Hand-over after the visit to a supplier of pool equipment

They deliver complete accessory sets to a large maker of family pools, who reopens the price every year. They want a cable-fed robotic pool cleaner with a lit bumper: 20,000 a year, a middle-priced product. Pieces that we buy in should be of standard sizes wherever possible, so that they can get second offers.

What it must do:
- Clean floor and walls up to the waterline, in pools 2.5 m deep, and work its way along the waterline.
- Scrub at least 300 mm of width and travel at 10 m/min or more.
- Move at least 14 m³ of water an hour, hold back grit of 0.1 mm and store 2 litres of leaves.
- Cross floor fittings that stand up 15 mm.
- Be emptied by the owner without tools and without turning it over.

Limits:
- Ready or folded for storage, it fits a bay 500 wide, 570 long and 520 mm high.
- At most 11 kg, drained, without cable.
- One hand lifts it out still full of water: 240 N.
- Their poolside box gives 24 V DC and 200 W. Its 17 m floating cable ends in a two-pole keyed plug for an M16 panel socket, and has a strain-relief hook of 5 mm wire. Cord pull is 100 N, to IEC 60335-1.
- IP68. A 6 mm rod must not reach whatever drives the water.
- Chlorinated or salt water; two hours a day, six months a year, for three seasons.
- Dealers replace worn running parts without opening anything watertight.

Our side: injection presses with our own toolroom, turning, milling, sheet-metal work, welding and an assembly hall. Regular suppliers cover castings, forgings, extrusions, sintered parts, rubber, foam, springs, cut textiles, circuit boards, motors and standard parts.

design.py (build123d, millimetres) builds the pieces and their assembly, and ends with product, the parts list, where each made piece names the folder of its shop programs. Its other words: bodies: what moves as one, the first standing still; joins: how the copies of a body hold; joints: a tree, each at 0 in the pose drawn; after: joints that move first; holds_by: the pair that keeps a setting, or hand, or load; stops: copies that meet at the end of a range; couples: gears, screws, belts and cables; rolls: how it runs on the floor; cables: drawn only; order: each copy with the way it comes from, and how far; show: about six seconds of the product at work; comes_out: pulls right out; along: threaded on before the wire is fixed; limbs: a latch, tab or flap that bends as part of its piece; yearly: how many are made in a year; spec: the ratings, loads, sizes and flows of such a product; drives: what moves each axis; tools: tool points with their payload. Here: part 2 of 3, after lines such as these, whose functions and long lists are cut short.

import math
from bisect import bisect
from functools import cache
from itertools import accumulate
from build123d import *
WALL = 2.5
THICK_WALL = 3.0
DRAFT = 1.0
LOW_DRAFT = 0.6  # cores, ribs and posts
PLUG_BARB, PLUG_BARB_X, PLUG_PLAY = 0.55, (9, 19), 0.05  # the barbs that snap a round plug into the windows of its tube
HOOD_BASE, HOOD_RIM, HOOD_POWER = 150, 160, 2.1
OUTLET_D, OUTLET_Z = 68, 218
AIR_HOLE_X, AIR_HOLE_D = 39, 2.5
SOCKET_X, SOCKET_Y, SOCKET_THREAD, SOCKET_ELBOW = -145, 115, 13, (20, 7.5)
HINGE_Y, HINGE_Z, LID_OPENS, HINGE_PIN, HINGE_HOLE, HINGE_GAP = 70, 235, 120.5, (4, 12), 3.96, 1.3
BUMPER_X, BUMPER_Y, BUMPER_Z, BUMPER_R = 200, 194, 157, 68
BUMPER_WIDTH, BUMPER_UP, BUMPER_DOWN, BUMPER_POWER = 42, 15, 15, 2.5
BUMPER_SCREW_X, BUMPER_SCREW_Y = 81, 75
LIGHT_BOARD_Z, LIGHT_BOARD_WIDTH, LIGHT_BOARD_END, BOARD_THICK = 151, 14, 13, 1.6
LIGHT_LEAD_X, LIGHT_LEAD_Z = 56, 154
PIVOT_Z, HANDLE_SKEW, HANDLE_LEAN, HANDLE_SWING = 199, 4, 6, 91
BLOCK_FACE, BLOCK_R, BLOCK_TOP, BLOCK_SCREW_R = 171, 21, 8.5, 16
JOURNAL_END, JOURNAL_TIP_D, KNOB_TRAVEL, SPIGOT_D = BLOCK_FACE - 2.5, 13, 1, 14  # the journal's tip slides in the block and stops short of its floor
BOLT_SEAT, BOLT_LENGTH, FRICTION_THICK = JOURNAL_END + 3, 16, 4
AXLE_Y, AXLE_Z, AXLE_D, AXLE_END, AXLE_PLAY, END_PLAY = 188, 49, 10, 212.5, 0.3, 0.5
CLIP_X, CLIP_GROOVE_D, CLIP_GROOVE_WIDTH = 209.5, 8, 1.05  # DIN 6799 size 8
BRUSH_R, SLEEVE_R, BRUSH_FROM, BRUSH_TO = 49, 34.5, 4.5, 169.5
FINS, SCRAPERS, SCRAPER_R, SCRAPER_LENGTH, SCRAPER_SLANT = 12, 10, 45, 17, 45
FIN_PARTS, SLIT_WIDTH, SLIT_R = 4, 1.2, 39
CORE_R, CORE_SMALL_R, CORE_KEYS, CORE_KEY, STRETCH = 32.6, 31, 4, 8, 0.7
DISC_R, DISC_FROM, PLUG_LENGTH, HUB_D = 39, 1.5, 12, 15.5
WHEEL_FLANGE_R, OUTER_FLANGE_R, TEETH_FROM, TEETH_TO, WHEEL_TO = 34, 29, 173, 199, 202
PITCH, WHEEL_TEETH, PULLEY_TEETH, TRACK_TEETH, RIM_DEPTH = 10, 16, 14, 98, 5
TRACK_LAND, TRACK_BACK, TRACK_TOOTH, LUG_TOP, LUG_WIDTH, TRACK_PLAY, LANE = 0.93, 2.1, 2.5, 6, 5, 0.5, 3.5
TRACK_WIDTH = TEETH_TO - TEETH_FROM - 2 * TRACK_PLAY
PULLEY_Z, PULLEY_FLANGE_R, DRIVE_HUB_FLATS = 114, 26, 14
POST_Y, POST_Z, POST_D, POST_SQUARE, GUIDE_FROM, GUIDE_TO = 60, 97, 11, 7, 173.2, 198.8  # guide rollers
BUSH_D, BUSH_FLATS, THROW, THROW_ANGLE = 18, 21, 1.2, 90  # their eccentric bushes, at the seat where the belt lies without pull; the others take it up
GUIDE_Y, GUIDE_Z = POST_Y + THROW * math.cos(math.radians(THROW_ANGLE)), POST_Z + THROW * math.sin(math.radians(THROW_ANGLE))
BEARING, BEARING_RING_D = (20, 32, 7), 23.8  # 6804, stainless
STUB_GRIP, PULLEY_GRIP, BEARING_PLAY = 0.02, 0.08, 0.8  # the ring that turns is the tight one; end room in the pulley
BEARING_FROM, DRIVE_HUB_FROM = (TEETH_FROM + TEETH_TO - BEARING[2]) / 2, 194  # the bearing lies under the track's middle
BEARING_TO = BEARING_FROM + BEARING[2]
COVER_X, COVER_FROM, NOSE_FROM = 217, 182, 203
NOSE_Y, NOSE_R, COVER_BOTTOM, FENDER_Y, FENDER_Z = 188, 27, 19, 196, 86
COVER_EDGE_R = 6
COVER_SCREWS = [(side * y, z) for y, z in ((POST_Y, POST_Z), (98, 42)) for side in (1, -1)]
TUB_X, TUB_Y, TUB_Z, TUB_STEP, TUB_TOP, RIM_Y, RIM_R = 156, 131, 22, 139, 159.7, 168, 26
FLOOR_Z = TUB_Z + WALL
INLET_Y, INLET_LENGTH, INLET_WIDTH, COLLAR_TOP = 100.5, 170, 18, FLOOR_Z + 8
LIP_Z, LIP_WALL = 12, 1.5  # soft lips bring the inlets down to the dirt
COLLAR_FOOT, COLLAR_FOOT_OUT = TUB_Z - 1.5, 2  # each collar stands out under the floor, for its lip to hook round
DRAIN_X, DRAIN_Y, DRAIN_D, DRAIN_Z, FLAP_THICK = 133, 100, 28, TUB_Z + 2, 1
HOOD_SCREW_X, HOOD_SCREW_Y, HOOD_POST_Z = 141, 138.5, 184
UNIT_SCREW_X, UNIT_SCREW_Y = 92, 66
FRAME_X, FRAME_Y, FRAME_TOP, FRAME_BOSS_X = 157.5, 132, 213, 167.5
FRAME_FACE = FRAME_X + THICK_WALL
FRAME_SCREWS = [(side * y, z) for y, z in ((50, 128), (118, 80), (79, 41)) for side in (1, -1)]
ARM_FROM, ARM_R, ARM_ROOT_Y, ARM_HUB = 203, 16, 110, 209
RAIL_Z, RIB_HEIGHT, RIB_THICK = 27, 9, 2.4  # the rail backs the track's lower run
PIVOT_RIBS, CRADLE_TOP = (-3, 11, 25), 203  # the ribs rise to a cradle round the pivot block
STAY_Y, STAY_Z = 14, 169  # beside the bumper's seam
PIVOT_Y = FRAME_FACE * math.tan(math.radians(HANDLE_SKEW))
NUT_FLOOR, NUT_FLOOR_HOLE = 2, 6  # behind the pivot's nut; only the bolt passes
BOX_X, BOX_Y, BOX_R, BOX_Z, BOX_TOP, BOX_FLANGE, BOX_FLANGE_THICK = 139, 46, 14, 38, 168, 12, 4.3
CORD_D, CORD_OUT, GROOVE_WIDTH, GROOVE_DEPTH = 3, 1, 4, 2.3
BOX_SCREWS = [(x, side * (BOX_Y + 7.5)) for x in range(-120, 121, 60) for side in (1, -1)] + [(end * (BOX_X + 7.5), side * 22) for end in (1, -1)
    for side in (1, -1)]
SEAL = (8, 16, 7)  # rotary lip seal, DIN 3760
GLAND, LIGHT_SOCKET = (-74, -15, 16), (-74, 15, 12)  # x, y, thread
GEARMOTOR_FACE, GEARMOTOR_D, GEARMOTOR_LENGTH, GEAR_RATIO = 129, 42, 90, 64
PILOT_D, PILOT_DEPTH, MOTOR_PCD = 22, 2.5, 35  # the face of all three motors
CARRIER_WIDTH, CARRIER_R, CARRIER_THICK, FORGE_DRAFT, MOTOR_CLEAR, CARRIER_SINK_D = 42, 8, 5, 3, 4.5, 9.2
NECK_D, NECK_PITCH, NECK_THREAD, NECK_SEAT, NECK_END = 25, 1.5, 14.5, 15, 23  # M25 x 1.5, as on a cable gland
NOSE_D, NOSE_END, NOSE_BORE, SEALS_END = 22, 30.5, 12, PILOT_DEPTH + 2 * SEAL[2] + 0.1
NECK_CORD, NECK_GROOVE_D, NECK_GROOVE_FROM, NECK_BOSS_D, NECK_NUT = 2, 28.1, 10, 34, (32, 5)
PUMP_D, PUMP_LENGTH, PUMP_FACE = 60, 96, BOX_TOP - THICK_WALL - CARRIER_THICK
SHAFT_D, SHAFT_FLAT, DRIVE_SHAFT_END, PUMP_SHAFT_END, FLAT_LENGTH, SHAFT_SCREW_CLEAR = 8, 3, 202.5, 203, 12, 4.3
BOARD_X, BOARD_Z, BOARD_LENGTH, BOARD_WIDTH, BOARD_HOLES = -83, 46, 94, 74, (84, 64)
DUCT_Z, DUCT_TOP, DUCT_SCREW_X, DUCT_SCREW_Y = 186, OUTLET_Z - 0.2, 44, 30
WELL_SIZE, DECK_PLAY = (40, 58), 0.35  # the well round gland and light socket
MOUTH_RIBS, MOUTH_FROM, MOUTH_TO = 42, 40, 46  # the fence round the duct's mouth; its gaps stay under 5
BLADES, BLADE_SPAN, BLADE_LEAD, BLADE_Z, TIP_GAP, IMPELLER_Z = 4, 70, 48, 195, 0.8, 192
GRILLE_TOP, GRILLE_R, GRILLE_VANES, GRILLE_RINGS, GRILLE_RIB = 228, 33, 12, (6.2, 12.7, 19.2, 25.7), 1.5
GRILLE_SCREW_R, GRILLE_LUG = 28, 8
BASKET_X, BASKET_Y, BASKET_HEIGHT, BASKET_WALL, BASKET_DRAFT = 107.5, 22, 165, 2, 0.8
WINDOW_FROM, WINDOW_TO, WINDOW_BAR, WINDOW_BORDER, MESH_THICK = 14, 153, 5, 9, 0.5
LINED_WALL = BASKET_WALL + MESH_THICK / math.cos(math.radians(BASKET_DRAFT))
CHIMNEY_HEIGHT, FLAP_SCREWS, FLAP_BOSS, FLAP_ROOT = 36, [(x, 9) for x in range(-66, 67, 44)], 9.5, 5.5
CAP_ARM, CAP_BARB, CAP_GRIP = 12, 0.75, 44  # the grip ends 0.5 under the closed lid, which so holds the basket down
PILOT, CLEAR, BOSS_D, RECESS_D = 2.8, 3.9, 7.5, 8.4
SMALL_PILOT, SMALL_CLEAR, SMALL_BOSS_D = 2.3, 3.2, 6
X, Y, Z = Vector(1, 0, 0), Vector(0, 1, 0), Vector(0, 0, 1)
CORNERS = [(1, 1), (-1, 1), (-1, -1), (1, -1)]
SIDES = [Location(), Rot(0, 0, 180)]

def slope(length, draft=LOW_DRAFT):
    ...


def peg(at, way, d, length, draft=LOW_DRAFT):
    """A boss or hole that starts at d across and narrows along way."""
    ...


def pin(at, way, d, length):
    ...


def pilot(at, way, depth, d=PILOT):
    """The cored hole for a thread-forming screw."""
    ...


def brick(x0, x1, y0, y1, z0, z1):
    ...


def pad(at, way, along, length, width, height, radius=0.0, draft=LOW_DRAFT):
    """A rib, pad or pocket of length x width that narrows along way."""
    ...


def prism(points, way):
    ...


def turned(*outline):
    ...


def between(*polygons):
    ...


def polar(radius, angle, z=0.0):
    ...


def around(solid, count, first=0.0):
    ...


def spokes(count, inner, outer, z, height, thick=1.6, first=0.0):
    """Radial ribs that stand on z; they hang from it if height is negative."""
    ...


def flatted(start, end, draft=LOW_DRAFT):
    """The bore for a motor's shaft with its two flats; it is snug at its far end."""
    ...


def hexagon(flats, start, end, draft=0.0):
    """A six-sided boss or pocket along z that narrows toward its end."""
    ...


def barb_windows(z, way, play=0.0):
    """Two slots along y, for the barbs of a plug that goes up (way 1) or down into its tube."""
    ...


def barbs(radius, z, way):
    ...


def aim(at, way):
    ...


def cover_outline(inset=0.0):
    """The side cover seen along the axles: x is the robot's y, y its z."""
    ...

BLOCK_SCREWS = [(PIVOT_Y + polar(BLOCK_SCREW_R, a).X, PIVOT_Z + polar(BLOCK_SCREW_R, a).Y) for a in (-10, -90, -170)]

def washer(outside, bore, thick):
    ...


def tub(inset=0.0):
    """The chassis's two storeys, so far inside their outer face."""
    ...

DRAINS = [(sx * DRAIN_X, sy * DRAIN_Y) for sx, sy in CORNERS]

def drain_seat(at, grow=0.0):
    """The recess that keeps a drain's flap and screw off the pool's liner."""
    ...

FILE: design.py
def make_chassis():
    """A tub with two inlets and four drains in its floor, and ears for the bumper."""
    ear_top = TUB_STEP + WALL
    with BuildPart() as chassis:
        add(tub())
        add(tub(WALL), mode=Mode.SUBTRACT)
        solid, holes = [], []
        for sx, sy in CORNERS:
            hood, unit, bumper = (sx * HOOD_SCREW_X, sy * HOOD_SCREW_Y), (sx * UNIT_SCREW_X, sy * UNIT_SCREW_Y), (sx * BUMPER_SCREW_X, sy * BUMPER_Y)
            solid += [peg((*hood, HOOD_POST_Z), -Z, RECESS_D + 4, HOOD_POST_Z - TUB_STEP - 1, -LOW_DRAFT),
                      peg((*unit, BOX_Z - THICK_WALL), -Z, BOSS_D, BOX_Z - THICK_WALL - FLOOR_Z + 1, -LOW_DRAFT),
                      *(pad((*unit, FLOOR_Z - 1), Z, along, 16, 1.7, 8) for along in (X, Y)),
                      pad((bumper[0], sy * (RIM_Y + 16), TUB_STEP), Z, Y, 36, 20, WALL, 3, 0),
                      peg((*bumper, BUMPER_Z - WALL), -Z, BOSS_D, BUMPER_Z - WALL - ear_top + 1, -LOW_DRAFT)]
            for x in (bumper[0] - 6, bumper[0] + 6):
                solid.append(between(*([(x + way * thick / 2, sy * y, z)
                                        for y, z, thick in ((TUB_Y, TUB_STEP + 1, 1.9), (BUMPER_Y + 6, TUB_STEP + 1, 1.9), (TUB_Y, TUB_STEP - 20, 1.4))]
                                       for way in (1, -1))))
            holes += [peg((*hood, HOOD_POST_Z - WALL), -Z, RECESS_D - 0.6, HOOD_POST_Z - TUB_STEP, -LOW_DRAFT), pin((*hood, HOOD_POST_Z - 4), Z, CLEAR, 5),
                      pilot((*unit, BOX_Z - THICK_WALL), -Z, 11), pilot((*bumper, BUMPER_Z - WALL), -Z, 13)]
        for side in (1, -1):
            solid += [pad((0, side * INLET_Y, FLOOR_Z - 1), Z, X, INLET_LENGTH + 4, INLET_WIDTH + 4.2, COLLAR_TOP - FLOOR_Z + 1, 5),
                      pad((0, side * INLET_Y, TUB_Z), -Z, X, INLET_LENGTH + 2 * COLLAR_FOOT_OUT, INLET_WIDTH + 2 * COLLAR_FOOT_OUT, TUB_Z - COLLAR_FOOT, 5),
                      *(peg((side * FRAME_BOSS_X, y, z), X * -side, BOSS_D, FRAME_BOSS_X - TUB_X + 0.3, -LOW_DRAFT) for y, z in FRAME_SCREWS)]
            holes += [pad((0, side * INLET_Y, COLLAR_FOOT), Z, X, INLET_LENGTH + 0.4, INLET_WIDTH + 0.4, 14, 3),
                      *(pilot((side * FRAME_BOSS_X, y, z), X * -side, 11.5) for y, z in FRAME_SCREWS),
                      pad((side * TUB_X, 0, PULLEY_Z - NOSE_D / 2 - 4), Z, X, 10, NOSE_D + 8, 65, draft=-DRAFT),
                      pad((side * LIGHT_LEAD_X, RIM_Y - 1, LIGHT_LEAD_Z - 3), Z, Y, 8, 6, 12, draft=-2)]
        # Floor ribs
        solid += [pad((0, y, FLOOR_Z - 1), Z, X, 2 * TUB_X - 3, 1.7, high) for y, high in ((-UNIT_SCREW_Y, 8.5), (0, 4), (UNIT_SCREW_Y, 8.5))]
        solid += [pad((x, 0, FLOOR_Z - 1), Z, Y, 2 * UNIT_SCREW_Y, 1.7, 3.5) for x in (-60, 0, 60)]
        solid += [part for at in DRAINS for part in (drain_seat(at, WALL), peg((*at, DRAIN_Z + 1), Z, SMALL_BOSS_D + 0.2, 9.5))]
        add(solid)
        add(holes + [part for at in DRAINS for part in (drain_seat(at), pilot((*at, DRAIN_Z), Z, 12, SMALL_PILOT))], mode=Mode.SUBTRACT)
        with BuildSketch(Plane.XY.offset(DRAIN_Z)):
            with Locations(*DRAINS):
                Circle(DRAIN_D / 2)
                Circle(SMALL_BOSS_D / 2 + 1.5, mode=Mode.SUBTRACT)
                Rectangle(DRAIN_D + 2, 2.5, mode=Mode.SUBTRACT)
                Rectangle(2.5, DRAIN_D + 2, mode=Mode.SUBTRACT)
        extrude(amount=WALL, mode=Mode.SUBTRACT)
    return chassis.part


def make_drain_flap():
    return washer(DRAIN_D + 8, SMALL_CLEAR, FLAP_THICK)


def make_inlet_lip():
    """A soft nozzle that folds away from an edge. Its barb snaps over the inlet's collar, and its rim hooks round the collar's foot and holds it open
    against the suction."""
    def ring(z, way, out, height, draft=LOW_DRAFT):
        return pad((0, 0, z), Z * way, X, INLET_LENGTH + 2 * out, INLET_WIDTH + 2 * out, height, 2.8 + out, draft)

    with BuildPart() as lip:
        add(ring(TUB_Z, -1, COLLAR_FOOT_OUT + LIP_WALL, TUB_Z - COLLAR_FOOT + LIP_WALL))
        add(ring(TUB_Z, -1, COLLAR_FOOT_OUT + 0.1, TUB_Z - COLLAR_FOOT), mode=Mode.SUBTRACT)
        add([ring(COLLAR_FOOT, 1, 0.15, COLLAR_TOP - COLLAR_FOOT + 1), ring(COLLAR_FOOT, -1, 0, COLLAR_FOOT - LIP_Z), ring(COLLAR_TOP + 0.05, 1, 0.7, 2, 25)])
        add(ring(COLLAR_TOP + 3, -1, 0.15 - LIP_WALL, COLLAR_TOP - LIP_Z + 4), mode=Mode.SUBTRACT)
    return lip.part


def pedestal(side, inset=0.0):
    """The closed box that carries an axle arm out through the track's loop."""
    flare = slope(ARM_FROM + THICK_WALL - FRAME_X)
    low, high, far = RAIL_Z + 1.2 + inset, AXLE_Z + ARM_R - inset, FRAME_Y + 1 - inset
    return between(*([(x, side * y, z) for y, z in ((root, low - more), (end, low - more), (end, high + more), (root, high + more))]
                     for x, root, end, more in ((FRAME_X - bool(inset), ARM_ROOT_Y - flare + inset, far + flare * bool(inset), flare),
                                                (ARM_FROM + THICK_WALL - inset, ARM_ROOT_Y + inset, far + flare * (not inset), 0))))


def frame_post(k, y, z):
    """A post for the side cover, and what is cored out of it; the upper two also carry a bush, on a square end."""
    foot, end = (BUSH_D + 6, GUIDE_TO) if k < 2 else (POST_D + 5, WHEEL_TO)
    solid = [peg((GUIDE_FROM - 0.3, y, z), -X, foot, GUIDE_FROM - FRAME_FACE + 1, -DRAFT), peg((GUIDE_FROM - 1, y, z), X, POST_D, end - GUIDE_FROM + 1),
             pad((GUIDE_TO - 1, y, z), X, Y, POST_SQUARE, POST_SQUARE, WHEEL_TO - GUIDE_TO + 1)]
    return solid, [peg((GUIDE_FROM - 3.3, y, z), -X, foot - 5, 14, -DRAFT), peg((GUIDE_FROM - 4, y, z), X, POST_D - 5, 16), pilot((WHEEL_TO, y, z), -X, 13)]


def stub_bore(grow=0.0):
    """The way of the motor's shaft through the stub; it starts as the seat of the seal carrier's nose."""
    nose, bore = NOSE_D / 2 + 0.05 + grow, BEARING[0] / 2 - THICK_WALL + grow
    return aim(Z * PULLEY_Z, X) * turned((0, FRAME_X - 3), (nose, FRAME_X - 3), (nose, FRAME_FACE), (bore + 0.3, BEARING_FROM), (bore, BEARING_TO), (0, BEARING_TO))


def stub():
    """It reaches into the drive pulley and carries its bearing, whose inner ring stops on the shoulder."""
    foot, shoulder, seat = NOSE_D / 2 + THICK_WALL + 0.2, BEARING_RING_D / 2 - 0.5, (BEARING[0] + STUB_GRIP) / 2
    return aim(Z * PULLEY_Z, X) * turned((0, FRAME_FACE - 1), (foot, FRAME_FACE - 1), (shoulder, BEARING_FROM), (seat, BEARING_FROM), (seat, BEARING_TO - 0.6),
                                         (seat - 0.6, BEARING_TO), (0, BEARING_TO))


def make_side_frame():
    """Carries the stub for the pulley's bearing, the posts for guide rollers and cover, and an arm for each axle. The stub's bore centres it on the
    seal carrier, and its screws have play for that. Ribs lead the handle's pull down to them. A floor under the pivot block's spigot shuts its nut in."""
    arm_face, rib_foot, tie_z = ARM_FROM + THICK_WALL, FRAME_FACE - 1, AXLE_Z + ARM_R - 2
    cradle = peg((rib_foot, PIVOT_Y, PIVOT_Z), X, 2 * (BLOCK_R + 0.2 + RIB_THICK), RIB_HEIGHT + 1)
    seat = peg((rib_foot, PIVOT_Y, PIVOT_Z), X, 2 * (BLOCK_R + 0.2), RIB_HEIGHT + 2, -LOW_DRAFT)
    with BuildPart() as rim:
        extrude(Plane.YZ.offset(FRAME_FACE - 1) * cover_outline(), amount=COVER_FROM - FRAME_FACE + 0.6, taper=LOW_DRAFT)
        extrude(Plane.YZ.offset(COVER_FROM) * cover_outline(2), amount=FRAME_X - COVER_FROM, taper=LOW_DRAFT, mode=Mode.SUBTRACT)
        add(pad((FRAME_X, 0, FENDER_Z + 40), X, Y, 2 * FRAME_Y - 6, 80, 30), mode=Mode.INTERSECT)
    with BuildPart() as frame:
        with BuildSketch(Plane.YZ.offset(FRAME_X)):
            with BuildLine():
                ThreePointArc((-FRAME_Y, HOOD_RIM + 4), (0, FRAME_TOP), (FRAME_Y, HOOD_RIM + 4))
                Polyline((FRAME_Y, HOOD_RIM + 4), (FRAME_Y, TUB_Z), (-FRAME_Y, TUB_Z), (-FRAME_Y, HOOD_RIM + 4))
            make_face()
        extrude(amount=THICK_WALL)
        add([rim.part, pedestal(1), pedestal(-1)])
        solid = [stub(), peg((FRAME_X + 1, 0, PULLEY_Z), -X, NOSE_D + 5, 3.5), peg((FRAME_X + 1, PIVOT_Y, PIVOT_Z), -X, SPIGOT_D + 2 * WALL, NUT_FLOOR + 1),
                 pad((rib_foot, 0, RAIL_Z + THICK_WALL / 2), X, Y, 2 * ARM_ROOT_Y + 3, THICK_WALL, TEETH_TO - FRAME_FACE),
                 pad((rib_foot, 0, tie_z), X, Y, 2 * ARM_ROOT_Y + 3, THICK_WALL, TEETH_TO - FRAME_FACE),
                 *(pad((rib_foot, y, (PIVOT_Z + tie_z) / 2), X, Z, PIVOT_Z - tie_z, RIB_THICK, RIB_HEIGHT + 1) - seat for y in PIVOT_RIBS),
                 (cradle - seat) & pad((rib_foot, PIVOT_Y, CRADLE_TOP - 30), X, Y, 60, 60, RIB_HEIGHT + 2),
                 pad((rib_foot, STAY_Y, STAY_Z), X, Y, 9, RIB_THICK, BUMPER_X - BUMPER_WIDTH / 2 - FRAME_FACE + 0.6)]
        holes = [pedestal(1, THICK_WALL), pedestal(-1, THICK_WALL), stub_bore(), peg((FRAME_X - 2.5, 0, PULLEY_Z), X, NOSE_D + 1.3, 0.7, 45),
                 pin((FRAME_X, PIVOT_Y, PIVOT_Z), X, SPIGOT_D + 0.1, 4), pin((FRAME_X, PIVOT_Y * FRAME_X / FRAME_FACE, PIVOT_Z), -X, NUT_FLOOR_HOLE, NUT_FLOOR),
                 *(pin((FRAME_X, y, z), X, SMALL_CLEAR, 4) for y, z in BLOCK_SCREWS)]
        for y, z in FRAME_SCREWS:
            solid.append(peg((FRAME_BOSS_X + WALL, y, z), -X, BOSS_D + 5.6, FRAME_BOSS_X + WALL - FRAME_FACE + 1, -DRAFT))
            holes += [peg((FRAME_BOSS_X, y, z), -X, BOSS_D + 0.8, 11, -DRAFT), pin((FRAME_BOSS_X - 1, y, z), X, CLEAR + 0.4, 5)]
        for k, at in enumerate(COVER_SCREWS):
            post, cored = frame_post(k, *at)
            solid += post
            holes += cored
        add(solid)
        for side in (1, -1):
            for inset, x, length, draft in ((0, ARM_FROM, ARM_HUB - ARM_FROM, LOW_DRAFT), (2.5, ARM_HUB, arm_face - ARM_HUB, 0)):
                with BuildSketch(Plane.YZ.offset(x)):
                    with Locations((side * AXLE_Y, AXLE_Z)):
                        Circle(ARM_R - 0.2 - inset)
                    with Locations((side * (AXLE_Y + ARM_ROOT_Y + 1 + inset) / 2, AXLE_Z)):
                        Rectangle(AXLE_Y - ARM_ROOT_Y - 1 - inset, 2 * (ARM_R - 0.2 - inset))
                extrude(amount=length, taper=draft, mode=Mode.SUBTRACT if inset else Mode.ADD)
            add(pin((ARM_FROM, side * AXLE_Y, AXLE_Z), X, HUB_D + 0.5, ARM_HUB - ARM_FROM))
            holes += [pin((ARM_FROM, side * AXLE_Y, AXLE_Z), X, AXLE_D + 0.2, 10), peg((ARM_HUB, side * AXLE_Y, AXLE_Z), -X, AXLE_D + 1.2, 0.6, 45)]
        add(holes, mode=Mode.SUBTRACT)
    return frame.part


def cover_body(inset=0.0):
    with BuildPart() as body:
        start = COVER_FROM - bool(inset)
        extrude(Plane.YZ.offset(start) * cover_outline(inset), amount=COVER_X - inset - start, taper=DRAFT)
        fillet(body.faces().sort_by(Axis.X)[-1].edges(), COVER_EDGE_R - inset)
    return body.part


def cover_opening(grow=0.0):
    """Only the cover's top reaches in over the track."""
    return brick(COVER_FROM - 30, NOSE_FROM + grow, -300, 300, -50, FENDER_Z - WALL - 0.6 + grow)


def make_side_cover():
    with BuildPart() as cover:
        add(cover_body())
        add([cover_body(WALL), cover_opening()], mode=Mode.SUBTRACT)
        add([peg((WHEEL_TO, y, z), X, RECESS_D + 4.6, COVER_X - WHEEL_TO - 1, -DRAFT) for y, z in COVER_SCREWS])
        # Ribs
        add([pad((COVER_X - 1, y, z), -X, along, length, 1.5, 6) for y, z,
             along, length in ((0, 68, Y, 270), (0, 85, Z, 110), (128, 56, Z, 56), (-128, 56, Z, 56))])
        add([hole for y, z in COVER_SCREWS for hole in (peg((WHEEL_TO + WALL, y, z), X, RECESS_D + 0.4, 15, -DRAFT), pin((WHEEL_TO, y, z), X, CLEAR, 4))],
            mode=Mode.SUBTRACT)
    return cover.part


# ---- Rollers and tracks: along z, which counts from the robot's middle ----

def core_r(z):
    return CORE_SMALL_R + (CORE_R - CORE_SMALL_R) * (z - BRUSH_FROM) / (BRUSH_TO - BRUSH_FROM)


# Where disc and wheel snap into the core: radius of the bore, z, way in
DISC_SNAP, WHEEL_SNAP = ((core_r(z) - WALL, z, way) for z, way in ((BRUSH_FROM + PLUG_LENGTH - 3.5, 1), (BRUSH_TO - PLUG_LENGTH + 3, -1)))


def make_brush():
    """Straight, slit fins with a zigzag of scrapers between them; the sleeve is stretched over its core."""
    step = (BRUSH_TO - BRUSH_FROM) / SCRAPERS
    with BuildPart() as brush:
        with BuildSketch(Plane.XY.offset(BRUSH_FROM)):
            Circle(SLEEVE_R)
            with PolarLocations(0, FINS):
                Polygon((SLEEVE_R - 1, -1.3), (BRUSH_R, -0.7), (BRUSH_R, 0.7), (SLEEVE_R - 1, 1.3), align=None)
        extrude(amount=BRUSH_TO - BRUSH_FROM)
        for k in range(1, FIN_PARTS):
            with BuildSketch(Plane.XY.offset(BRUSH_FROM + k * (BRUSH_TO - BRUSH_FROM) / FIN_PARTS)):
                Circle(BRUSH_R + 1)
                Circle(SLIT_R, mode=Mode.SUBTRACT)
            extrude(amount=SLIT_WIDTH / 2, both=True, mode=Mode.SUBTRACT)
        ribs = [pad((SLEEVE_R - 1.2, 0, BRUSH_FROM + (k + 0.5) * step), X, Vector(0, (-1) ** k * math.tan(math.radians(SCRAPER_SLANT)), 1), SCRAPER_LENGTH, 2.2,
                    SCRAPER_R - SLEEVE_R + 1.2, draft=2)
                for k in range(SCRAPERS)]
        add([copy for rib in ribs for copy in around(rib, FINS, 180 / FINS)])
        with Locations((0, 0, BRUSH_FROM)):
            Cone(CORE_SMALL_R - STRETCH, CORE_R - STRETCH, BRUSH_TO - BRUSH_FROM, align=(Align.CENTER, Align.CENTER, Align.MIN), mode=Mode.SUBTRACT)
    return brush.part


def make_roller_core():
    with BuildPart() as core:
        with BuildSketch(Plane.XZ):
            Polygon((CORE_SMALL_R - WALL, BRUSH_FROM), (CORE_SMALL_R - 0.6, BRUSH_FROM), (core_r(BRUSH_FROM + 1), BRUSH_FROM + 1), (CORE_R, BRUSH_TO),
                    (CORE_R - WALL, BRUSH_TO), align=None)
        revolve(axis=Axis.Z)
        add(around(pad((CORE_R, 0, BRUSH_TO - CORE_KEY), Z, X, 10, CORE_KEY + 0.1, CORE_KEY + 1, draft=-LOW_DRAFT), CORE_KEYS), mode=Mode.SUBTRACT)
        add([window for _, z, way in (DISC_SNAP, WHEEL_SNAP) for window in barb_windows(z, way, PLUG_PLAY)], mode=Mode.SUBTRACT)
    return core.part


def make_centre_disc():
    plug, end, bore = core_r(BRUSH_FROM) - WALL - PLUG_PLAY, BRUSH_FROM + PLUG_LENGTH, (AXLE_D + AXLE_PLAY) / 2
    with BuildPart() as disc:
        with BuildSketch(Plane.XZ):
            Polygon((bore, END_PLAY), (HUB_D / 2, END_PLAY), (HUB_D / 2, DISC_FROM), (DISC_R - 0.6, DISC_FROM), (DISC_R, DISC_FROM + 0.6), (DISC_R, BRUSH_FROM),
                    (plug, BRUSH_FROM), (plug - 0.12, end - 1),
                    (plug - 0.7, end), (plug - 2.1, end), (plug - 2.3, BRUSH_FROM), (HUB_D / 2, BRUSH_FROM), (HUB_D / 2 - 0.2, end + 4), (bore + 0.7, end + 4),
                    (bore + 0.18, end + 3.4), align=None)
        revolve(axis=Axis.Z)
        add([*barbs(*DISC_SNAP), *spokes(4, HUB_D / 2 - 1, plug - 1, BRUSH_FROM - 1, 6)])
        add(around(pin((21, 0, 0), Z, 9, 6), 4, 45), mode=Mode.SUBTRACT)
    return disc.part


def pitch_r(teeth):
    return teeth * PITCH / (2 * math.pi)


def toothed_rim(teeth, end):
    """A ring with gaps for T10 teeth, the first toward +x."""
    tip = pitch_r(teeth) - TRACK_LAND
    with BuildPart() as rim:
        add(peg((0, 0, TEETH_FROM), Z, 2 * tip, end - TEETH_FROM, 0.5))
        gap = between(*([(tip + 0.5, -3.5 - more, z), (tip + 0.5, 3.5 + more, z), (tip - 2.8 - more, 2.2 + more / 2, z), (tip - 2.8 - more, -2.2 - more / 2, z)]
                        for z, more in ((TEETH_FROM, 0), (end, slope(end - TEETH_FROM)))))
        add([*around(gap, teeth), peg((0, 0, end), -Z, 2 * (tip - RIM_DEPTH), end - TEETH_FROM, DRAFT)], mode=Mode.SUBTRACT)
    return rim.part


def make_track_wheel():
    """Four keys drive the roller core"""
    plug, start, bore = CORE_R - WALL - PLUG_PLAY, BRUSH_TO - PLUG_LENGTH, (AXLE_D + AXLE_PLAY) / 2
    with BuildPart() as wheel:
        with BuildSketch(Plane.XZ):
            Polygon((bore + 0.3, TEETH_TO - 0.6), (bore + 0.9, TEETH_TO), (HUB_D / 2 - 0.1, TEETH_TO), (HUB_D / 2 + 0.15, TEETH_FROM),
                    (WHEEL_FLANGE_R - 0.8, TEETH_FROM), (WHEEL_FLANGE_R, TEETH_FROM - 0.8),
                    (WHEEL_FLANGE_R, BRUSH_TO), (plug, BRUSH_TO), (plug - 0.12, start + 0.6), (plug - 0.7, start), (plug - 2.1, start), (plug - 2.3, BRUSH_TO),
                    (bore, BRUSH_TO), align=None)
        revolve(axis=Axis.Z)
        add([toothed_rim(WHEEL_TEETH, TEETH_TO), *spokes(4, HUB_D / 2 - 1, pitch_r(WHEEL_TEETH) - 4.5, TEETH_FROM - 1, 17, 1.8, 180 / WHEEL_TEETH),
             *around(pad((CORE_R - 1.9, 0, BRUSH_TO + 1), -Z, X, 3, CORE_KEY - 0.1, CORE_KEY + 0.5), CORE_KEYS), *barbs(*WHEEL_SNAP)])
        add(around(peg((13.8, 0, TEETH_FROM), -Z, 7, TEETH_FROM - BRUSH_TO, DRAFT), 4, 45 + 180 / WHEEL_TEETH), mode=Mode.SUBTRACT)
    return wheel.part


def make_wheel_flange():
    """Welded into the wheel's rim by ultrasound."""
    plug, bore, end = pitch_r(WHEEL_TEETH) - TRACK_LAND - RIM_DEPTH - 0.02, (AXLE_D + AXLE_PLAY) / 2, ARM_FROM - END_PLAY
    with BuildPart() as flange:
        with BuildSketch(Plane.XZ):
            Polygon((bore, TEETH_TO), (plug - 2.2, TEETH_TO), (plug - 2.1, TEETH_TO - 7), (plug - 0.6, TEETH_TO - 7), (plug - 0.12, TEETH_TO - 6.3),
                    (plug, TEETH_TO), (OUTER_FLANGE_R, TEETH_TO),
                    (OUTER_FLANGE_R, WHEEL_TO - 0.8), (OUTER_FLANGE_R - 0.8, WHEEL_TO), (HUB_D / 2, WHEEL_TO), (HUB_D / 2, end), (bore + 0.5, end),
                    (bore, end - 0.5), align=None)
        revolve(axis=Axis.Z)
    return flange.part


def make_axle():
    with BuildPart() as axle:
        Cylinder(AXLE_D / 2, 2 * AXLE_END)
        chamfer(axle.edges().filter_by(GeomType.CIRCLE), 0.6)
        with BuildSketch(Plane.XZ):
            with Locations(*((CLIP_GROOVE_D / 2, end * (CLIP_X + CLIP_GROOVE_WIDTH / 2)) for end in (1, -1))):
                Rectangle(2, CLIP_GROOVE_WIDTH, align=(Align.MIN, Align.CENTER))
        revolve(axis=Axis.Z, mode=Mode.SUBTRACT)
    return axle.part


def track_runs(guide_r):
    """Half of the track's pitch line: for each wheel its centre, radius (negative where the back runs on it), headings on and off it, arc and next straight."""
    wheels = [(Vector(0, PULLEY_Z), pitch_r(PULLEY_TEETH)), (Vector(GUIDE_Y, GUIDE_Z), -guide_r - TRACK_BACK), (Vector(AXLE_Y, AXLE_Z), pitch_r(WHEEL_TEETH))]
    headings = [0, *(math.degrees(math.atan2((b - a).Y, (b - a).X) + math.asin((rb - ra) / (b - a).length)) for (a, ra),
                     (b, rb) in zip(wheels, wheels[1:])), -180]
    runs = []
    for k, ((centre, radius), on, off) in enumerate(zip(wheels, headings, headings[1:])):
        leaves = centre + polar(radius, off + 90)
        meets = wheels[k + 1][0] + polar(wheels[k + 1][1], off + 90) if k < 2 else Vector(0, leaves.Y)
        runs.append((centre, radius, on, off, math.radians(on - off) * radius, (meets - leaves).length))
    return runs


def guide_radius():
    """The guide rollers' radius that takes up the track's slack."""
    low, high = 10, 30
    for _ in range(30):
        middle = (low + high) / 2
        low, high = (middle, high) if 2 * sum(run[4] + run[5] for run in track_runs(middle)) < TRACK_TEETH * PITCH else (low, middle)
    return round(low, 1)


GUIDE_R = guide_radius()
GUIDE_GROOVE_R = GUIDE_R - (LUG_TOP - TRACK_BACK) - 0.7
TRACK_RUNS = track_runs(GUIDE_R)


def track_at(distance):
    """The point so far along the pitch line, and the heading there."""
    for centre, radius, on, off, arc, straight in TRACK_RUNS:
        if distance <= arc:
            heading = on - math.degrees(distance / radius)
            return centre + polar(radius, heading + 90), heading
        if distance <= arc + straight + 0.1 * (off == -180):
            return centre + polar(radius, off + 90) + polar(distance - arc, off), off
        distance -= arc + straight


def track_face(out):
    with BuildSketch() as face:
        with BuildLine() as line:
            ends = []
            for centre, radius, on, off, _, _ in TRACK_RUNS:
                points = [centre + polar(radius + out, heading + 90) for heading in (on, (on + off) / 2, off)]
                ThreePointArc(*points)
                ends += [points[0], points[2]]
            for a, b in zip(ends[1::2], ends[2::2] + [Vector(0, ends[-1].Y)]):
                Line(a, b)
            mirror(line.line, about=Plane.YZ)
        make_face()
    return face.sketch


def make_track():
    """A bought belt, in the shape that it runs in; x is the robot's y, y its z."""
    def places(distances):
        half = [track_at(distance) for distance in distances]
        return [Location(at, (0, 0, heading)) for at, heading in half] + [Location((-at.X, at.Y), (0, 0, -heading)) for at, heading in half if at.X > 1]

    with BuildPart() as track:
        with BuildSketch():
            add(track_face(TRACK_BACK))
            add(track_face(-TRACK_LAND), mode=Mode.SUBTRACT)
            with Locations(*places(k * PITCH for k in range(TRACK_TEETH // 2 + 1))):
                Polygon((-1.75, -TRACK_LAND - TRACK_TOOTH), (1.75, -TRACK_LAND - TRACK_TOOTH), (2.9, 0), (-2.9, 0), align=None)
        extrude(amount=TRACK_WIDTH, dir=Z)
        with BuildSketch(Plane.XY.offset(LANE)):
            with Locations(*places(k * PITCH for k in range(0, TRACK_TEETH // 2 + 1, 2))):
                Polygon((-LUG_WIDTH / 2, 1), (LUG_WIDTH / 2, 1), (1.5, LUG_TOP), (-1.5, LUG_TOP), align=None)
        extrude(amount=TRACK_WIDTH - 2 * LANE, dir=Z)
    return track.part


def make_drive_pulley():
    """A cup that runs on the bearing inside its teeth."""
    start, web, end = TEETH_FROM - WALL, DRIVE_HUB_FROM - WALL, DRIVE_SHAFT_END + THICK_WALL
    seat, shoulder, boss = (BEARING[1] - PULLEY_GRIP) / 2, BEARING_TO + BEARING_PLAY, DRIVE_HUB_FLATS / 2 + THICK_WALL
    with BuildPart() as pulley:
        with BuildSketch(Plane.XZ):
            Polygon((0, start), (PULLEY_FLANGE_R, start), (PULLEY_FLANGE_R, TEETH_FROM - 0.8), (PULLEY_FLANGE_R - 2, TEETH_FROM), (seat + 1, TEETH_FROM),
                    (seat + 1, DRIVE_HUB_FROM), (boss + 0.15, DRIVE_HUB_FROM), (boss, end), (0, end), align=None)
        revolve(axis=Axis.Z)
        add([toothed_rim(PULLEY_TEETH, TEETH_TO), *spokes(7, boss - 1, pitch_r(PULLEY_TEETH) - 4.5, DRIVE_HUB_FROM - 1, TEETH_TO - DRIVE_HUB_FROM, 1.6, 180 / 7)])
        add(turned((0, start), (seat + 1, start), (seat + 0.45, start + 0.6), (seat + 0.3, BEARING_FROM - 0.8), (seat, BEARING_FROM), (seat, shoulder),
                   (seat - 1.3, shoulder), (seat - 1.5, web), (SHAFT_D / 2 + 0.5, web), (SHAFT_D / 2 + 0.4, DRIVE_HUB_FROM), (0, DRIVE_HUB_FROM)), mode=Mode.SUBTRACT)
        add([hexagon(DRIVE_HUB_FLATS + 0.1, DRIVE_HUB_FROM, end, -0.5), hexagon(DRIVE_HUB_FLATS + 1.3, end, end - 0.6, 45)], mode=Mode.SUBTRACT)
    return pulley.part


def make_drive_hub():
    """Takes the torque from the shaft's flats, steel on steel."""
    with BuildPart() as hub:
        add(hexagon(DRIVE_HUB_FLATS, DRIVE_HUB_FROM, DRIVE_SHAFT_END + THICK_WALL))
        add([flatted(DRIVE_HUB_FROM, DRIVE_SHAFT_END, 0), pin((0, 0, DRIVE_SHAFT_END - 1), Z, SHAFT_SCREW_CLEAR, 5)], mode=Mode.SUBTRACT)
    return hub.part


def make_guide_roller():
    """Its two rims run on the track's smooth lanes, and the lugs pass between them."""
    bore, groove, taper = BUSH_D / 2 + 0.15, GUIDE_GROOVE_R, slope(GUIDE_TO - GUIDE_FROM)
    start, end = TEETH_FROM + LANE, TEETH_TO - LANE
    with BuildPart() as roller:
        with BuildSketch(Plane.XZ):
            Polygon((bore - taper, GUIDE_FROM), (GUIDE_R - 0.4, GUIDE_FROM), (GUIDE_R, GUIDE_FROM + 0.4), (GUIDE_R, start - 0.3), (groove, start),
                    (groove, end), (GUIDE_R, end + 0.3), (GUIDE_R, GUIDE_TO - 0.4), (GUIDE_R - 0.4, GUIDE_TO), (groove - 2.1, GUIDE_TO),
                    (groove - 2.1 - taper, GUIDE_FROM + WALL), (bore + 2.1 + taper, GUIDE_FROM + WALL), (bore + 2.1, GUIDE_TO), (bore + 0.5, GUIDE_TO),
                    (bore, GUIDE_TO - 0.5), align=None)
        revolve(axis=Axis.Z)
        add(spokes(6, bore + 1, groove - 1, GUIDE_FROM + 1, 20))
    return roller.part


def make_tension_bush():
    """An eccentric with eight seats on its post's square end. It is drawn out, turned by its hexagon until the track pulls 60 N, and pushed home;
    the side cover keeps it there."""
    start, head, end = GUIDE_FROM - 0.2, GUIDE_TO + 0.3, WHEEL_TO - 0.2
    with BuildPart() as bush:
        with Locations((THROW, 0, 0)):
            add([turned((0, start), (BUSH_D / 2 - 0.8, start), (BUSH_D / 2 - slope(head - start), start + 0.8), (BUSH_D / 2, head), (0, head)),
                 hexagon(BUSH_FLATS, head, end, DRAFT)])
        add([peg((0, 0, start), Z, POST_D + 0.15, head - start), peg((0, 0, start), Z, POST_D + 1.1, 0.6, 45),
             *around(pad((0, 0, head - 1), Z, X, POST_SQUARE + 0.15, POST_SQUARE + 0.15, end - head + 2), 8)[:2]], mode=Mode.SUBTRACT)
    return bush.part


# ---- Sealed motor unit and pump ----

def box_body(inset=0.0, low=BOX_Z):
    more = slope(BOX_Z - low, DRAFT) - inset
    return pad((0, 0, low), Z, X, 2 * (BOX_X + more), 2 * (BOX_Y + more), BOX_TOP - inset - low, BOX_R + more, DRAFT)


def box_outline(out):
    with BuildSketch() as outline:
        RectangleRounded(2 * (BOX_X + out), 2 * (BOX_Y + out), BOX_R + out)
    return outline.sketch


ALONG = Rot(0, 90, 0)
DRIVES = [side * Pos(0, 0, PULLEY_Z) * ALONG * Rot(0, 0, 180) for side in SIDES]
MOTORS = [*(place * Pos(0, 0, GEARMOTOR_FACE) for place in DRIVES), Pos(0, 0, PUMP_FACE)]

def make_motor_box():
    """Open below, with a groove for the O-ring. Each seal carrier passes a boss, and its flange lies between two ribs that take the torque."""
    seat, key, inside = GEARMOTOR_FACE + CARRIER_THICK, CARRIER_WIDTH / 2 + 1.5, BOX_TOP - THICK_WALL
    low = PULLEY_Z - CARRIER_WIDTH / 2
    with BuildPart() as box:
        add(box_body())
        extrude(Pos(0, 0, BOX_Z) * box_outline(BOX_FLANGE), amount=BOX_FLANGE_THICK, taper=DRAFT)
        add([*(peg((x, y, BOX_Z + 1), Z, BOSS_D, 13) for x, y in BOX_SCREWS),
             *(between(*([(x + way * thick / 2, side * y, z)
                          for y, z, thick in ((BOX_Y - 2.5, BOX_Z + 2, 3), (BOX_Y + 9, BOX_Z + 2, 3), (BOX_Y, BOX_TOP - 8, 1), (BOX_Y - 2.5, BOX_TOP - 8, 1))]
                         for way in (1, -1)))
               for x in (-90, -30, 30, 90) for side in (1, -1)),
             *(place * peg((0, 0, NECK_SEAT), -Z, NECK_BOSS_D, NECK_SEAT - CARRIER_THICK - 1.5, -LOW_DRAFT) for place in MOTORS),
             *(peg((sx * DUCT_SCREW_X, sy * DUCT_SCREW_Y, DUCT_Z), -Z, BOSS_D, DUCT_Z - BOX_TOP + 1, -LOW_DRAFT) for sx, sy in CORNERS)])
        add(box_body(THICK_WALL, BOX_Z - 1), mode=Mode.SUBTRACT)
        for sx, sy in CORNERS:
            add([brick(sx * seat, sx * (seat + 2), sy * (NECK_D / 2 + 1.5), sy * (NECK_D / 2 + 4.5), low, low + 55),
                 pad((sx * (seat - 1), sy * key, low), Z, X, 6, 1.8, inside - low + 1, draft=-LOW_DRAFT)])
        add([pad((0, side * key, inside + 1), -Z, X, 2 * key, 2.2, CARRIER_THICK) for side in (1, -1)])
        holes = [*(pilot((x, y, BOX_Z), Z, 12) for x, y in BOX_SCREWS), *(pilot((sx * DUCT_SCREW_X, sy * DUCT_SCREW_Y, DUCT_Z), -Z, 17) for sx, sy in CORNERS),
                 *(pin((x, y, BOX_TOP - 5), Z, d + 0.3, 6) for x, y, d in (GLAND, LIGHT_SOCKET)), peg((0, 0, inside), Z, NECK_D + 1.3, 0.7, 45)]
        holes += [place * turned((0, CARRIER_THICK - 1), (NECK_D / 2 + 0.06, CARRIER_THICK - 1), (NECK_D / 2 + 0.12, NECK_GROOVE_FROM),
                                 (NECK_GROOVE_D / 2, NECK_GROOVE_FROM), (NECK_GROOVE_D / 2 + 0.04, NECK_SEAT - 1), (NECK_GROOVE_D / 2 + 0.5, NECK_SEAT),
                                 (0, NECK_SEAT)) for place in MOTORS]
        add(holes, mode=Mode.SUBTRACT)
        with BuildSketch(Plane.XY.offset(BOX_Z)):
            add(box_outline(CORD_OUT + GROOVE_WIDTH / 2))
            add(box_outline(CORD_OUT - GROOVE_WIDTH / 2), mode=Mode.SUBTRACT)
        extrude(amount=GROOVE_DEPTH, mode=Mode.SUBTRACT)
    return box.part


BOARD_SCREWS = [(BOARD_X + sx * BOARD_HOLES[0] / 2, sy * BOARD_HOLES[1] / 2) for sx, sy in CORNERS]


def make_box_lid():
    under = BOX_Z - THICK_WALL
    with BuildPart() as lid:
        with BuildSketch(Plane.XY.offset(under)):
            add(box_outline(BOX_FLANGE))
            with Locations((UNIT_SCREW_X, 0), (-UNIT_SCREW_X, 0)):
                SlotCenterToCenter(2 * UNIT_SCREW_Y, 14, rotation=90)
            with Locations(*BOX_SCREWS):
                Circle(CLEAR / 2, mode=Mode.SUBTRACT)
            with GridLocations(2 * UNIT_SCREW_X, 2 * UNIT_SCREW_Y, 2, 2):  # with play: the side frames place the unit
                Circle(CLEAR / 2 + 0.3, mode=Mode.SUBTRACT)
        extrude(amount=THICK_WALL)
        with BuildSketch(Plane.XY.offset(BOX_Z)):  # pilot
            add(box_outline(-THICK_WALL - 0.3))
            add(box_outline(-THICK_WALL - 2.3), mode=Mode.SUBTRACT)
        extrude(amount=3, taper=3)
        add([*(pad((x, 0, under + 1), -Z, Y, 2 * BOX_Y, 2, 7.5) for x in range(-105, 106, 30)), pad((0, 0, under + 1), -Z, X, 2 * BOX_X - 10, 2, 7),
             *(peg((x, y, BOARD_Z), -Z, SMALL_BOSS_D, BOARD_Z - BOX_Z + 1, -LOW_DRAFT) for x, y in BOARD_SCREWS)])
        add([pilot((x, y, BOARD_Z), -Z, 8.8, SMALL_PILOT) for x, y in BOARD_SCREWS], mode=Mode.SUBTRACT)
    return lid.part


def make_seal_carrier():
    """Screwed on a motor's face, it holds the motor's pilot and both lip seals in bores of one chucking, and leads the motor's heat into the water."""
    hole, sink = MOTOR_CLEAR / 2, CARRIER_SINK_D / 2
    with BuildPart() as carrier:
        with BuildSketch():
            RectangleRounded(CARRIER_WIDTH, CARRIER_WIDTH, CARRIER_R)
        extrude(amount=CARRIER_THICK, taper=FORGE_DRAFT)
        add(turned((0, 1), (NECK_D / 2, 1), (NECK_D / 2, NECK_END - 1), (NECK_D / 2 - 1, NECK_END), (NOSE_D / 2, NECK_END), (NOSE_D / 2, NOSE_END - 0.6),
                   (NOSE_D / 2 - 0.6, NOSE_END), (0, NOSE_END)))
        add(turned((0, 0), (PILOT_D / 2 + 0.3, 0), (PILOT_D / 2 + 0.01, 0.3), (PILOT_D / 2 + 0.01, PILOT_DEPTH), (SEAL[1] / 2 + 0.4, PILOT_DEPTH),
                   (SEAL[1] / 2, PILOT_DEPTH + 1), (SEAL[1] / 2, SEALS_END), (NOSE_BORE / 2, SEALS_END), (NOSE_BORE / 2, NOSE_END), (0, NOSE_END)),
            mode=Mode.SUBTRACT)
        with PolarLocations(MOTOR_PCD / 2, 4, 45):
            add(turned((0, 0), (hole, 0), (hole, CARRIER_THICK - sink + hole), (sink, CARRIER_THICK), (0, CARRIER_THICK)), mode=Mode.SUBTRACT)
    return carrier.part


def make_control_board():
    with BuildPart() as board:
        with BuildSketch():
            RectangleRounded(BOARD_LENGTH, BOARD_WIDTH, 5)
            with GridLocations(*BOARD_HOLES, 2, 2):
                Circle(SMALL_CLEAR / 2, mode=Mode.SUBTRACT)
        extrude(amount=BOARD_THICK)
    return board.part


def blade_form(inner, outer, low, high, more=0.0):
    """A left-handed screw surface between two radii; low and high are heights over a blade's underside."""
    angles = [-more + (BLADE_SPAN + 2 * more) * k / 6 for k in range(7)]
    return Solid.make_loft([Wire.make_polygon([polar(r, -a, BLADE_Z + z + BLADE_LEAD * a / 360)
                                               for r, z in ((inner, low), (outer, low), (outer, high), (inner, high))]) for a in angles])


def make_impeller():
    """Turned anticlockwise as seen from above, it throws the water up and draws its screw tight."""
    with BuildPart() as impeller:
        add(peg((0, 0, IMPELLER_Z), Z, 14.4, PUMP_SHAFT_END + 4.5 - IMPELLER_Z))
        add(around(blade_form(5.5, OUTLET_D / 2 - TIP_GAP, 0, WALL), BLADES))
        # Under the blades the hub tapers the other way
        add(around(blade_form(5.8, 9, -30, WALL / 2) & peg((0, 0, IMPELLER_Z), Z, 14.5, 20, -LOW_DRAFT), BLADES))
        add([flatted(IMPELLER_Z, PUMP_SHAFT_END), pin((0, 0, PUMP_SHAFT_END - 1), Z, SHAFT_SCREW_CLEAR, 8), pin((0, 0, PUMP_SHAFT_END + THICK_WALL), Z, 9.5, 3),
             peg((0, 0, IMPELLER_Z), Z, SHAFT_D + 1.4, 1.6, 45)], mode=Mode.SUBTRACT)
    return impeller.part


def deck(inset=0.0):
    """A tray, upside down, that stands inside the chassis's rim."""
    low, top, past = FLOOR_Z + TUB_STEP - TUB_Z + 0.1, DUCT_Z + WALL - inset, bool(inset)
    x, y = TUB_X - WALL + slope(low - TUB_Z) - 0.25 - inset, TUB_Y + 0.2 - inset
    return pad((0, 0, low - past), Z, X, 2 * x, 2 * y, top - low + past, 4 - inset)


def well(grow=0.0, past=0.0):
    """It comes down on the motor box, so that the leads run above the deck."""
    return pad((GLAND[0], 0, BOX_TOP + 0.3 - past), Z, X, WELL_SIZE[0] + 2 * grow, WELL_SIZE[1] + 2 * grow, DUCT_Z - BOX_TOP + 1 + 3 * past, 8 + grow, -DRAFT)


def make_duct():
    """The deck round its bell shuts the room that the pump empties, so that the water must come through the baskets. Two lugs carry the grille.
    Ribs round the mouth keep a rod from the impeller while a basket is out."""
    bore, bell = OUTLET_D / 2, 8
    x, y = (half + slope(BASKET_HEIGHT, BASKET_DRAFT) + DECK_PLAY for half in (BASKET_X, BASKET_Y))
    with BuildPart() as duct:
        add(deck())
        add([deck(WALL), pin((0, 0, DUCT_Z), Z, 2 * (bore + bell + 2), WALL)], mode=Mode.SUBTRACT)
        add(well(2))
        with BuildSketch(Plane.XZ) as section:
            Polygon((bore + 0.3, DUCT_Z), (bore + bell + 3, DUCT_Z), (bore + bell + 3, DUCT_Z + WALL), (bore + WALL + 0.3, DUCT_Z + WALL),
                    (bore + WALL, DUCT_TOP), (bore, DUCT_TOP), align=None)
            fillet(section.vertices().sort_by_distance((bore, DUCT_Z, 0))[0], bell)
            fillet(section.vertices().sort_by_distance((bore + WALL + 0.3, DUCT_Z + WALL, 0))[0], bell - WALL)
        revolve(axis=Axis.Z)
        lug_from = GRILLE_SCREW_R - SMALL_BOSS_D / 2
        add(around(pad(((lug_from + bore + 2) / 2, 0, DUCT_TOP), -Z, X, bore + 2 - lug_from, SMALL_BOSS_D, GRILLE_LUG, 2.8), 2))
        add(spokes(MOUTH_RIBS, MOUTH_FROM, MOUTH_TO, DUCT_Z + 1, BOX_TOP - DUCT_Z - 0.7))
        with BuildSketch(Plane.XY.offset(DUCT_Z)):
            with Locations((0, INLET_Y), (0, -INLET_Y)):
                RectangleRounded(2 * x, 2 * y, 7.8)
                Rectangle(2 * (x + 2), CAP_ARM + 2 * DECK_PLAY)
            with GridLocations(2 * DUCT_SCREW_X, 2 * DUCT_SCREW_Y, 2, 2):
                Circle(CLEAR / 2)
        extrude(amount=WALL, mode=Mode.SUBTRACT)
        add([well(0, 1), *around(pilot((GRILLE_SCREW_R, 0, DUCT_TOP), -Z, GRILLE_LUG, SMALL_PILOT), 2)], mode=Mode.SUBTRACT)
    return duct.part


def make_grille():
    """Its vanes take the swirl out of the jet, and its gaps of 5 keep a child's finger out. Unscrewed, it lifts out through the outlet."""
    half, less = GRILLE_RIB / 2, slope(GRILLE_TOP - DUCT_TOP, DRAFT)
    with BuildPart() as grille:
        with BuildSketch(Plane.XZ):
            for r in (*GRILLE_RINGS, GRILLE_R - half):
                Polygon((r - half, DUCT_TOP), (r + half, DUCT_TOP), (r + half - less, GRILLE_TOP - 0.5), (r - half + less, GRILLE_TOP - 0.5), align=None)
        revolve(axis=Axis.Z)
        add([*spokes(GRILLE_VANES, GRILLE_RINGS[1], GRILLE_R - half, DUCT_TOP, GRILLE_TOP - DUCT_TOP, GRILLE_RIB),
             *(pad((0, 0, DUCT_TOP), Z, along, 2 * GRILLE_RINGS[1], GRILLE_RIB, GRILLE_TOP - DUCT_TOP - 1) for along in (X + Y, X - Y)),
             *around(peg((GRILLE_SCREW_R, 0, DUCT_TOP), Z, 9.4, GRILLE_TOP - DUCT_TOP - 1.5, DRAFT), 2)])
        add([*around(peg((GRILLE_SCREW_R, 0, DUCT_TOP + WALL), Z, 6.2, 12, -DRAFT), 2), *around(peg((GRILLE_SCREW_R, 0, DUCT_TOP), Z, 3.4, 4, -DRAFT), 2)],
            mode=Mode.SUBTRACT)
    return grille.part


# ---- Filter baskets ----

def basket_body(inset=0.0):
    more = slope(inset, BASKET_DRAFT) - inset
    return pad((0, 0, inset), Z, X, 2 * (BASKET_X + more), 2 * (BASKET_Y + more), BASKET_HEIGHT - inset + 5 * bool(inset), 5 - inset, -BASKET_DRAFT)


def chimney(inset=0.0):
    return pad((0, 0, -bool(inset)), Z, X, INLET_LENGTH + 8.6 - 2 * inset, INLET_WIDTH + 8.8 - 2 * inset, CHIMNEY_HEIGHT - inset + bool(inset), 7 - inset)


def mesh_place(half, turn):
    return Rot(0, 0, turn) * Pos(0, half - BASKET_WALL, 0) * Rot(90 - BASKET_DRAFT, 0, 0) * Pos(0, WINDOW_FROM - 5, 0)


def meshes(thick=MESH_THICK):
    return [mesh_place(across, turn) * mesh_panel(along, thick) for along, across, turns in ((BASKET_X, BASKET_Y, (0, 180)), (BASKET_Y, BASKET_X, (90, 270)))
            for turn in turns]


def make_basket():
    """Water rises through the chimney, lifts the flap, and leaves through the mesh in the windows, over which the frame is moulded."""
    high = (WINDOW_TO - WINDOW_FROM - WINDOW_BAR) / 2
    wide = (2 * (BASKET_X - WINDOW_BORDER) - 3 * WINDOW_BAR) / 4
    with BuildPart() as basket:
        add(basket_body())
        add(basket_body(LINED_WALL), mode=Mode.SUBTRACT)
        add(meshes(MESH_THICK + 0.5), mode=Mode.SUBTRACT)
        with BuildSketch(Plane.XZ):
            with Locations((0, (WINDOW_FROM + WINDOW_TO) / 2)):
                with GridLocations(wide + WINDOW_BAR, high + WINDOW_BAR, 4, 2):
                    RectangleRounded(wide, high, 3)
        extrude(amount=BASKET_Y + 5, both=True, mode=Mode.SUBTRACT)
        with BuildSketch(Plane.YZ):
            with Locations((0, (WINDOW_FROM + WINDOW_TO) / 2)):
                with GridLocations(1, high + WINDOW_BAR, 1, 2):
                    RectangleRounded(2 * (BASKET_Y - WINDOW_BORDER), high, 3)
        extrude(amount=BASKET_X + 5, both=True, mode=Mode.SUBTRACT)
        add(chimney())
        add([chimney(BASKET_WALL), pad((0, -2.5, CHIMNEY_HEIGHT - 3), Z, X, INLET_LENGTH - 2, INLET_WIDTH - 2, 4, 3, 0)], mode=Mode.SUBTRACT)
        add([peg((x, y, CHIMNEY_HEIGHT - 1), -Z, SMALL_BOSS_D, FLAP_BOSS - 1) for x, y in FLAP_SCREWS])
        add([pilot((x, y, CHIMNEY_HEIGHT), -Z, FLAP_BOSS, SMALL_PILOT) for x, y in FLAP_SCREWS], mode=Mode.SUBTRACT)
    return basket.part


def make_basket_cap():
    x, y = (half + slope(BASKET_HEIGHT, BASKET_DRAFT) for half in (BASKET_X, BASKET_Y))
    catch, tip = WINDOW_TO - BASKET_HEIGHT - 0.1, BASKET_X + slope(WINDOW_TO, BASKET_DRAFT) - CAP_BARB
    with BuildPart() as cap:
        with BuildSketch():
            RectangleRounded(2 * (x + 2), 2 * y, 6)
        extrude(amount=BASKET_WALL)
        add([pad((0, 0, 1), -Z, X, 2 * (x - LINED_WALL - 0.2), 2 * (y - LINED_WALL - 0.2), 5, 5, 2), pad((0, 0, 1), Z, X, 90, 12, CAP_GRIP, 5, 2)])
        add([pad((0, 0, -4), Z, X, 2 * (x - LINED_WALL - 1.8), 2 * (y - LINED_WALL - 1.8), 4, 3.4, 2),             pad((0, 0, -1), Z, X, 86, 8, CAP_GRIP, 3, 2), pin((0, 0, CAP_GRIP - 2), Z, AIR_HOLE_D, 5),  # the hole lets the grip's air out
             *(brick(end * (tip - 1.2), end * (x + 0.3), -CAP_ARM / 2, CAP_ARM / 2, 0, 3) for end in (1, -1))], mode=Mode.SUBTRACT)
        for end in (1, -1):
            add(prism([(end * u, -CAP_ARM / 2, v)
                       for u, v in ((x + 0.3, 0), (x + 0.4, catch), (tip, catch), (tip, catch - 0.8), (x + 0.6, catch - 4), (x + 1.8, catch - 4), (x + 2, 0))],
                      Y * CAP_ARM))
    return cap.part


MESH_HEIGHT = WINDOW_TO - WINDOW_FROM + 10


def mesh_panel(half, thick=MESH_THICK):
    with BuildPart() as panel:
        with BuildSketch():
            RectangleRounded(2 * (half - WINDOW_BORDER + 3.5), MESH_HEIGHT, 3, align=(Align.CENTER, Align.MIN))
        extrude(amount=thick)
    return panel.part


def make_side_mesh():
    return mesh_panel(BASKET_X)


def make_end_mesh():
    return mesh_panel(BASKET_Y)


FLAP = (INLET_LENGTH + 8, INLET_WIDTH + 10)


def make_inlet_flap():
    with BuildPart() as flap:
        with BuildSketch():
            with Locations((0, 1)):
                RectangleRounded(*FLAP, 5)
            with Locations(*FLAP_SCREWS):
                Circle(SMALL_CLEAR / 2, mode=Mode.SUBTRACT)
        extrude(amount=FLAP_THICK)
    return flap.part


# ---- Bought parts ----

def pan_screw(d, length, head, high, point):
    with BuildPart() as screw:
        add(turned((0, -length), (d / 2 - point * 0.5, -length), (d / 2, point - length), (d / 2, 0), (head / 2, 0), (head / 2, 0.55 * high), (head / 3, high),
                   (0, high)))
        add([pad((0, 0, high), -Z, along, d, d / 4, high / 2, draft=0) for along in (X, Y)], mode=Mode.SUBTRACT)
    return screw.part


def make_tapping_screw(d, length):
    return pan_screw(d, length, round(1.89 * d, 1), round(0.83 * d, 1), 0.8 * d)


def make_sunk_screw():
    with BuildPart() as screw:
        add(turned((0, -13), (0.4, -13), (1.75, -10.2), (1.75, -1.75), (3.5, 0), (0, 0)))
        add([pad((0, 0, 0), -Z, along, 3.5, 0.9, 1.3, draft=0) for along in (X, Y)], mode=Mode.SUBTRACT)
    return screw.part


def make_machine_screw(length):
    return pan_screw(4, length, 8, 3.1, 0.5)


def make_motor_screw():
    with BuildPart() as screw:
        add(turned((0, -10), (1.5, -10), (2, -9.5), (2, -2.48), (4.48, 0), (0, 0)))
        add(hexagon(2.5, 0, -1.5), mode=Mode.SUBTRACT)
    return screw.part


def hex_nut(flats, d, high):
    with BuildPart() as nut:
        with BuildSketch():
            RegularPolygon(flats / 2, 6, major_radius=False)
            if d:
                Circle(d / 2, mode=Mode.SUBTRACT)
        extrude(amount=high)
    return nut.part


def make_pivot_nut():
    with BuildPart() as nut:
        add([hex_nut(8, 5, 4.7), turned((2.5, 4.7), (3.75, 4.7), (3.2, 6.2), (2.5, 6.2))])
    return nut.part


def make_pivot_bolt():
    with BuildPart() as bolt:
        add([hex_nut(8, 0, 3.5), pin((0, 0, 0), -Z, 5, BOLT_LENGTH)])
    return bolt.part


def make_hinge_pin():
    d, length = HINGE_PIN
    return turned((0, 0), (d / 2 - 0.4, 0), (d / 2, 0.4), (d / 2, length - 0.4), (d / 2 - 0.4, length), (0, length))


def make_clip():
    with BuildPart() as clip:
        with BuildSketch():
            Circle(8)
            Circle(CLIP_GROOVE_D / 2, mode=Mode.SUBTRACT)
            Polygon((0, -3), (9, -4), (9, 4), (0, 3), align=None, mode=Mode.SUBTRACT)
        extrude(amount=1)
    return clip.part


def make_gland():
    with BuildPart() as gland:
        add([pin((0, 0, 0), -Z, 16, 8), hex_nut(19, 0, 3.5), pin((0, 0, 0), Z, 15.2, 6), Pos(0, 0, 5.5) * hex_nut(18.6, 0, 13.5),
             peg((0, 0, 19), Z, 18.4, 6, 15)])
        add(pin((0, 0, -8), Z, 7, 33), mode=Mode.SUBTRACT)
    return gland.part


def make_supply_socket():
    """Moulded on the supply lead, which leaves toward -y. Its flange lies under the hood, so that it comes out with the motor unit."""
    reach, drop = SOCKET_ELBOW
    with BuildPart() as socket:
        add([turned((0, -12.5), (6, -12.5), (7, -2.5), (10.5, -2.5), (10.5, 0), (8, 0), (8, SOCKET_THREAD), (6, SOCKET_THREAD), (6, 4), (0, 4)),
             peg((0, 0, -drop), -Y, 9.6, reach, 1)])
        add([pin((x, 0, 3), Z, 2, 8) for x in (-3, 3)] + [brick(-1, 1, 5, 6.5, 3, SOCKET_THREAD - 1)])
    return socket.part


def make_light_socket():
    with BuildPart() as socket:
        add([pin((0, 0, -8), Z, 12, 21.5), hex_nut(15, 0, 3.5)])
        add([pin((x, 0, 13.5), -Z, 1, 6) for x in (-2.5, 2.5)], mode=Mode.SUBTRACT)
    return socket.part


def make_light_plug():
    """Moulded on the light lead, which leaves toward -x."""
    with BuildPart() as plug:
        add([turned((6, 0), (7.5, 0), (7.5, 11), (5.5, 12), (5.5, 24), (4, 26), (0, 26), (0, 8), (6, 8)), peg((0, 0, 19.5), -X, 10, 26, 3)])
    return plug.part


def make_lip_seal():
    """Its rubber jacket is oversize, and its lip undersize."""
    bore, outside, wide = SEAL[0] / 2, SEAL[1] / 2 + 0.12, SEAL[2]
    return turned((bore + 0.5, 0), (outside, 0), (outside, wide), (outside - 1.2, wide), (outside - 1.2, 1.5), (bore + 1.5, 1.5), (bore + 1.3, wide - 1),
                  (bore + 0.3, wide - 1), (bore - 0.2, wide - 2), (bore + 0.5, wide - 4))


def make_box_seal():
    with BuildPart() as ring:
        path = box_outline(CORD_OUT).face().outer_wire()
        with BuildSketch(Plane(origin=path @ 0, z_dir=path % 0)):
            Circle(CORD_D / 2)
        sweep(path=path)
    return ring.part


def make_carrier_seal():
    with BuildPart() as ring:
        Torus((NECK_D + NECK_CORD) / 2, NECK_CORD / 2)
    return ring.part


def motor_case(outline):
    with BuildPart() as case:
        add(turned((SHAFT_D / 2 + 0.05, 2), (PILOT_D / 2, 2), (PILOT_D / 2, 0), *outline, (0, outline[-1][1]), (0, -20.2), (SHAFT_D / 2 + 0.05, -20.2)))
        add(around(pin((MOTOR_PCD / 2, 0, 0), -Z, 4, 8), 4, 45), mode=Mode.SUBTRACT)
    return case.part
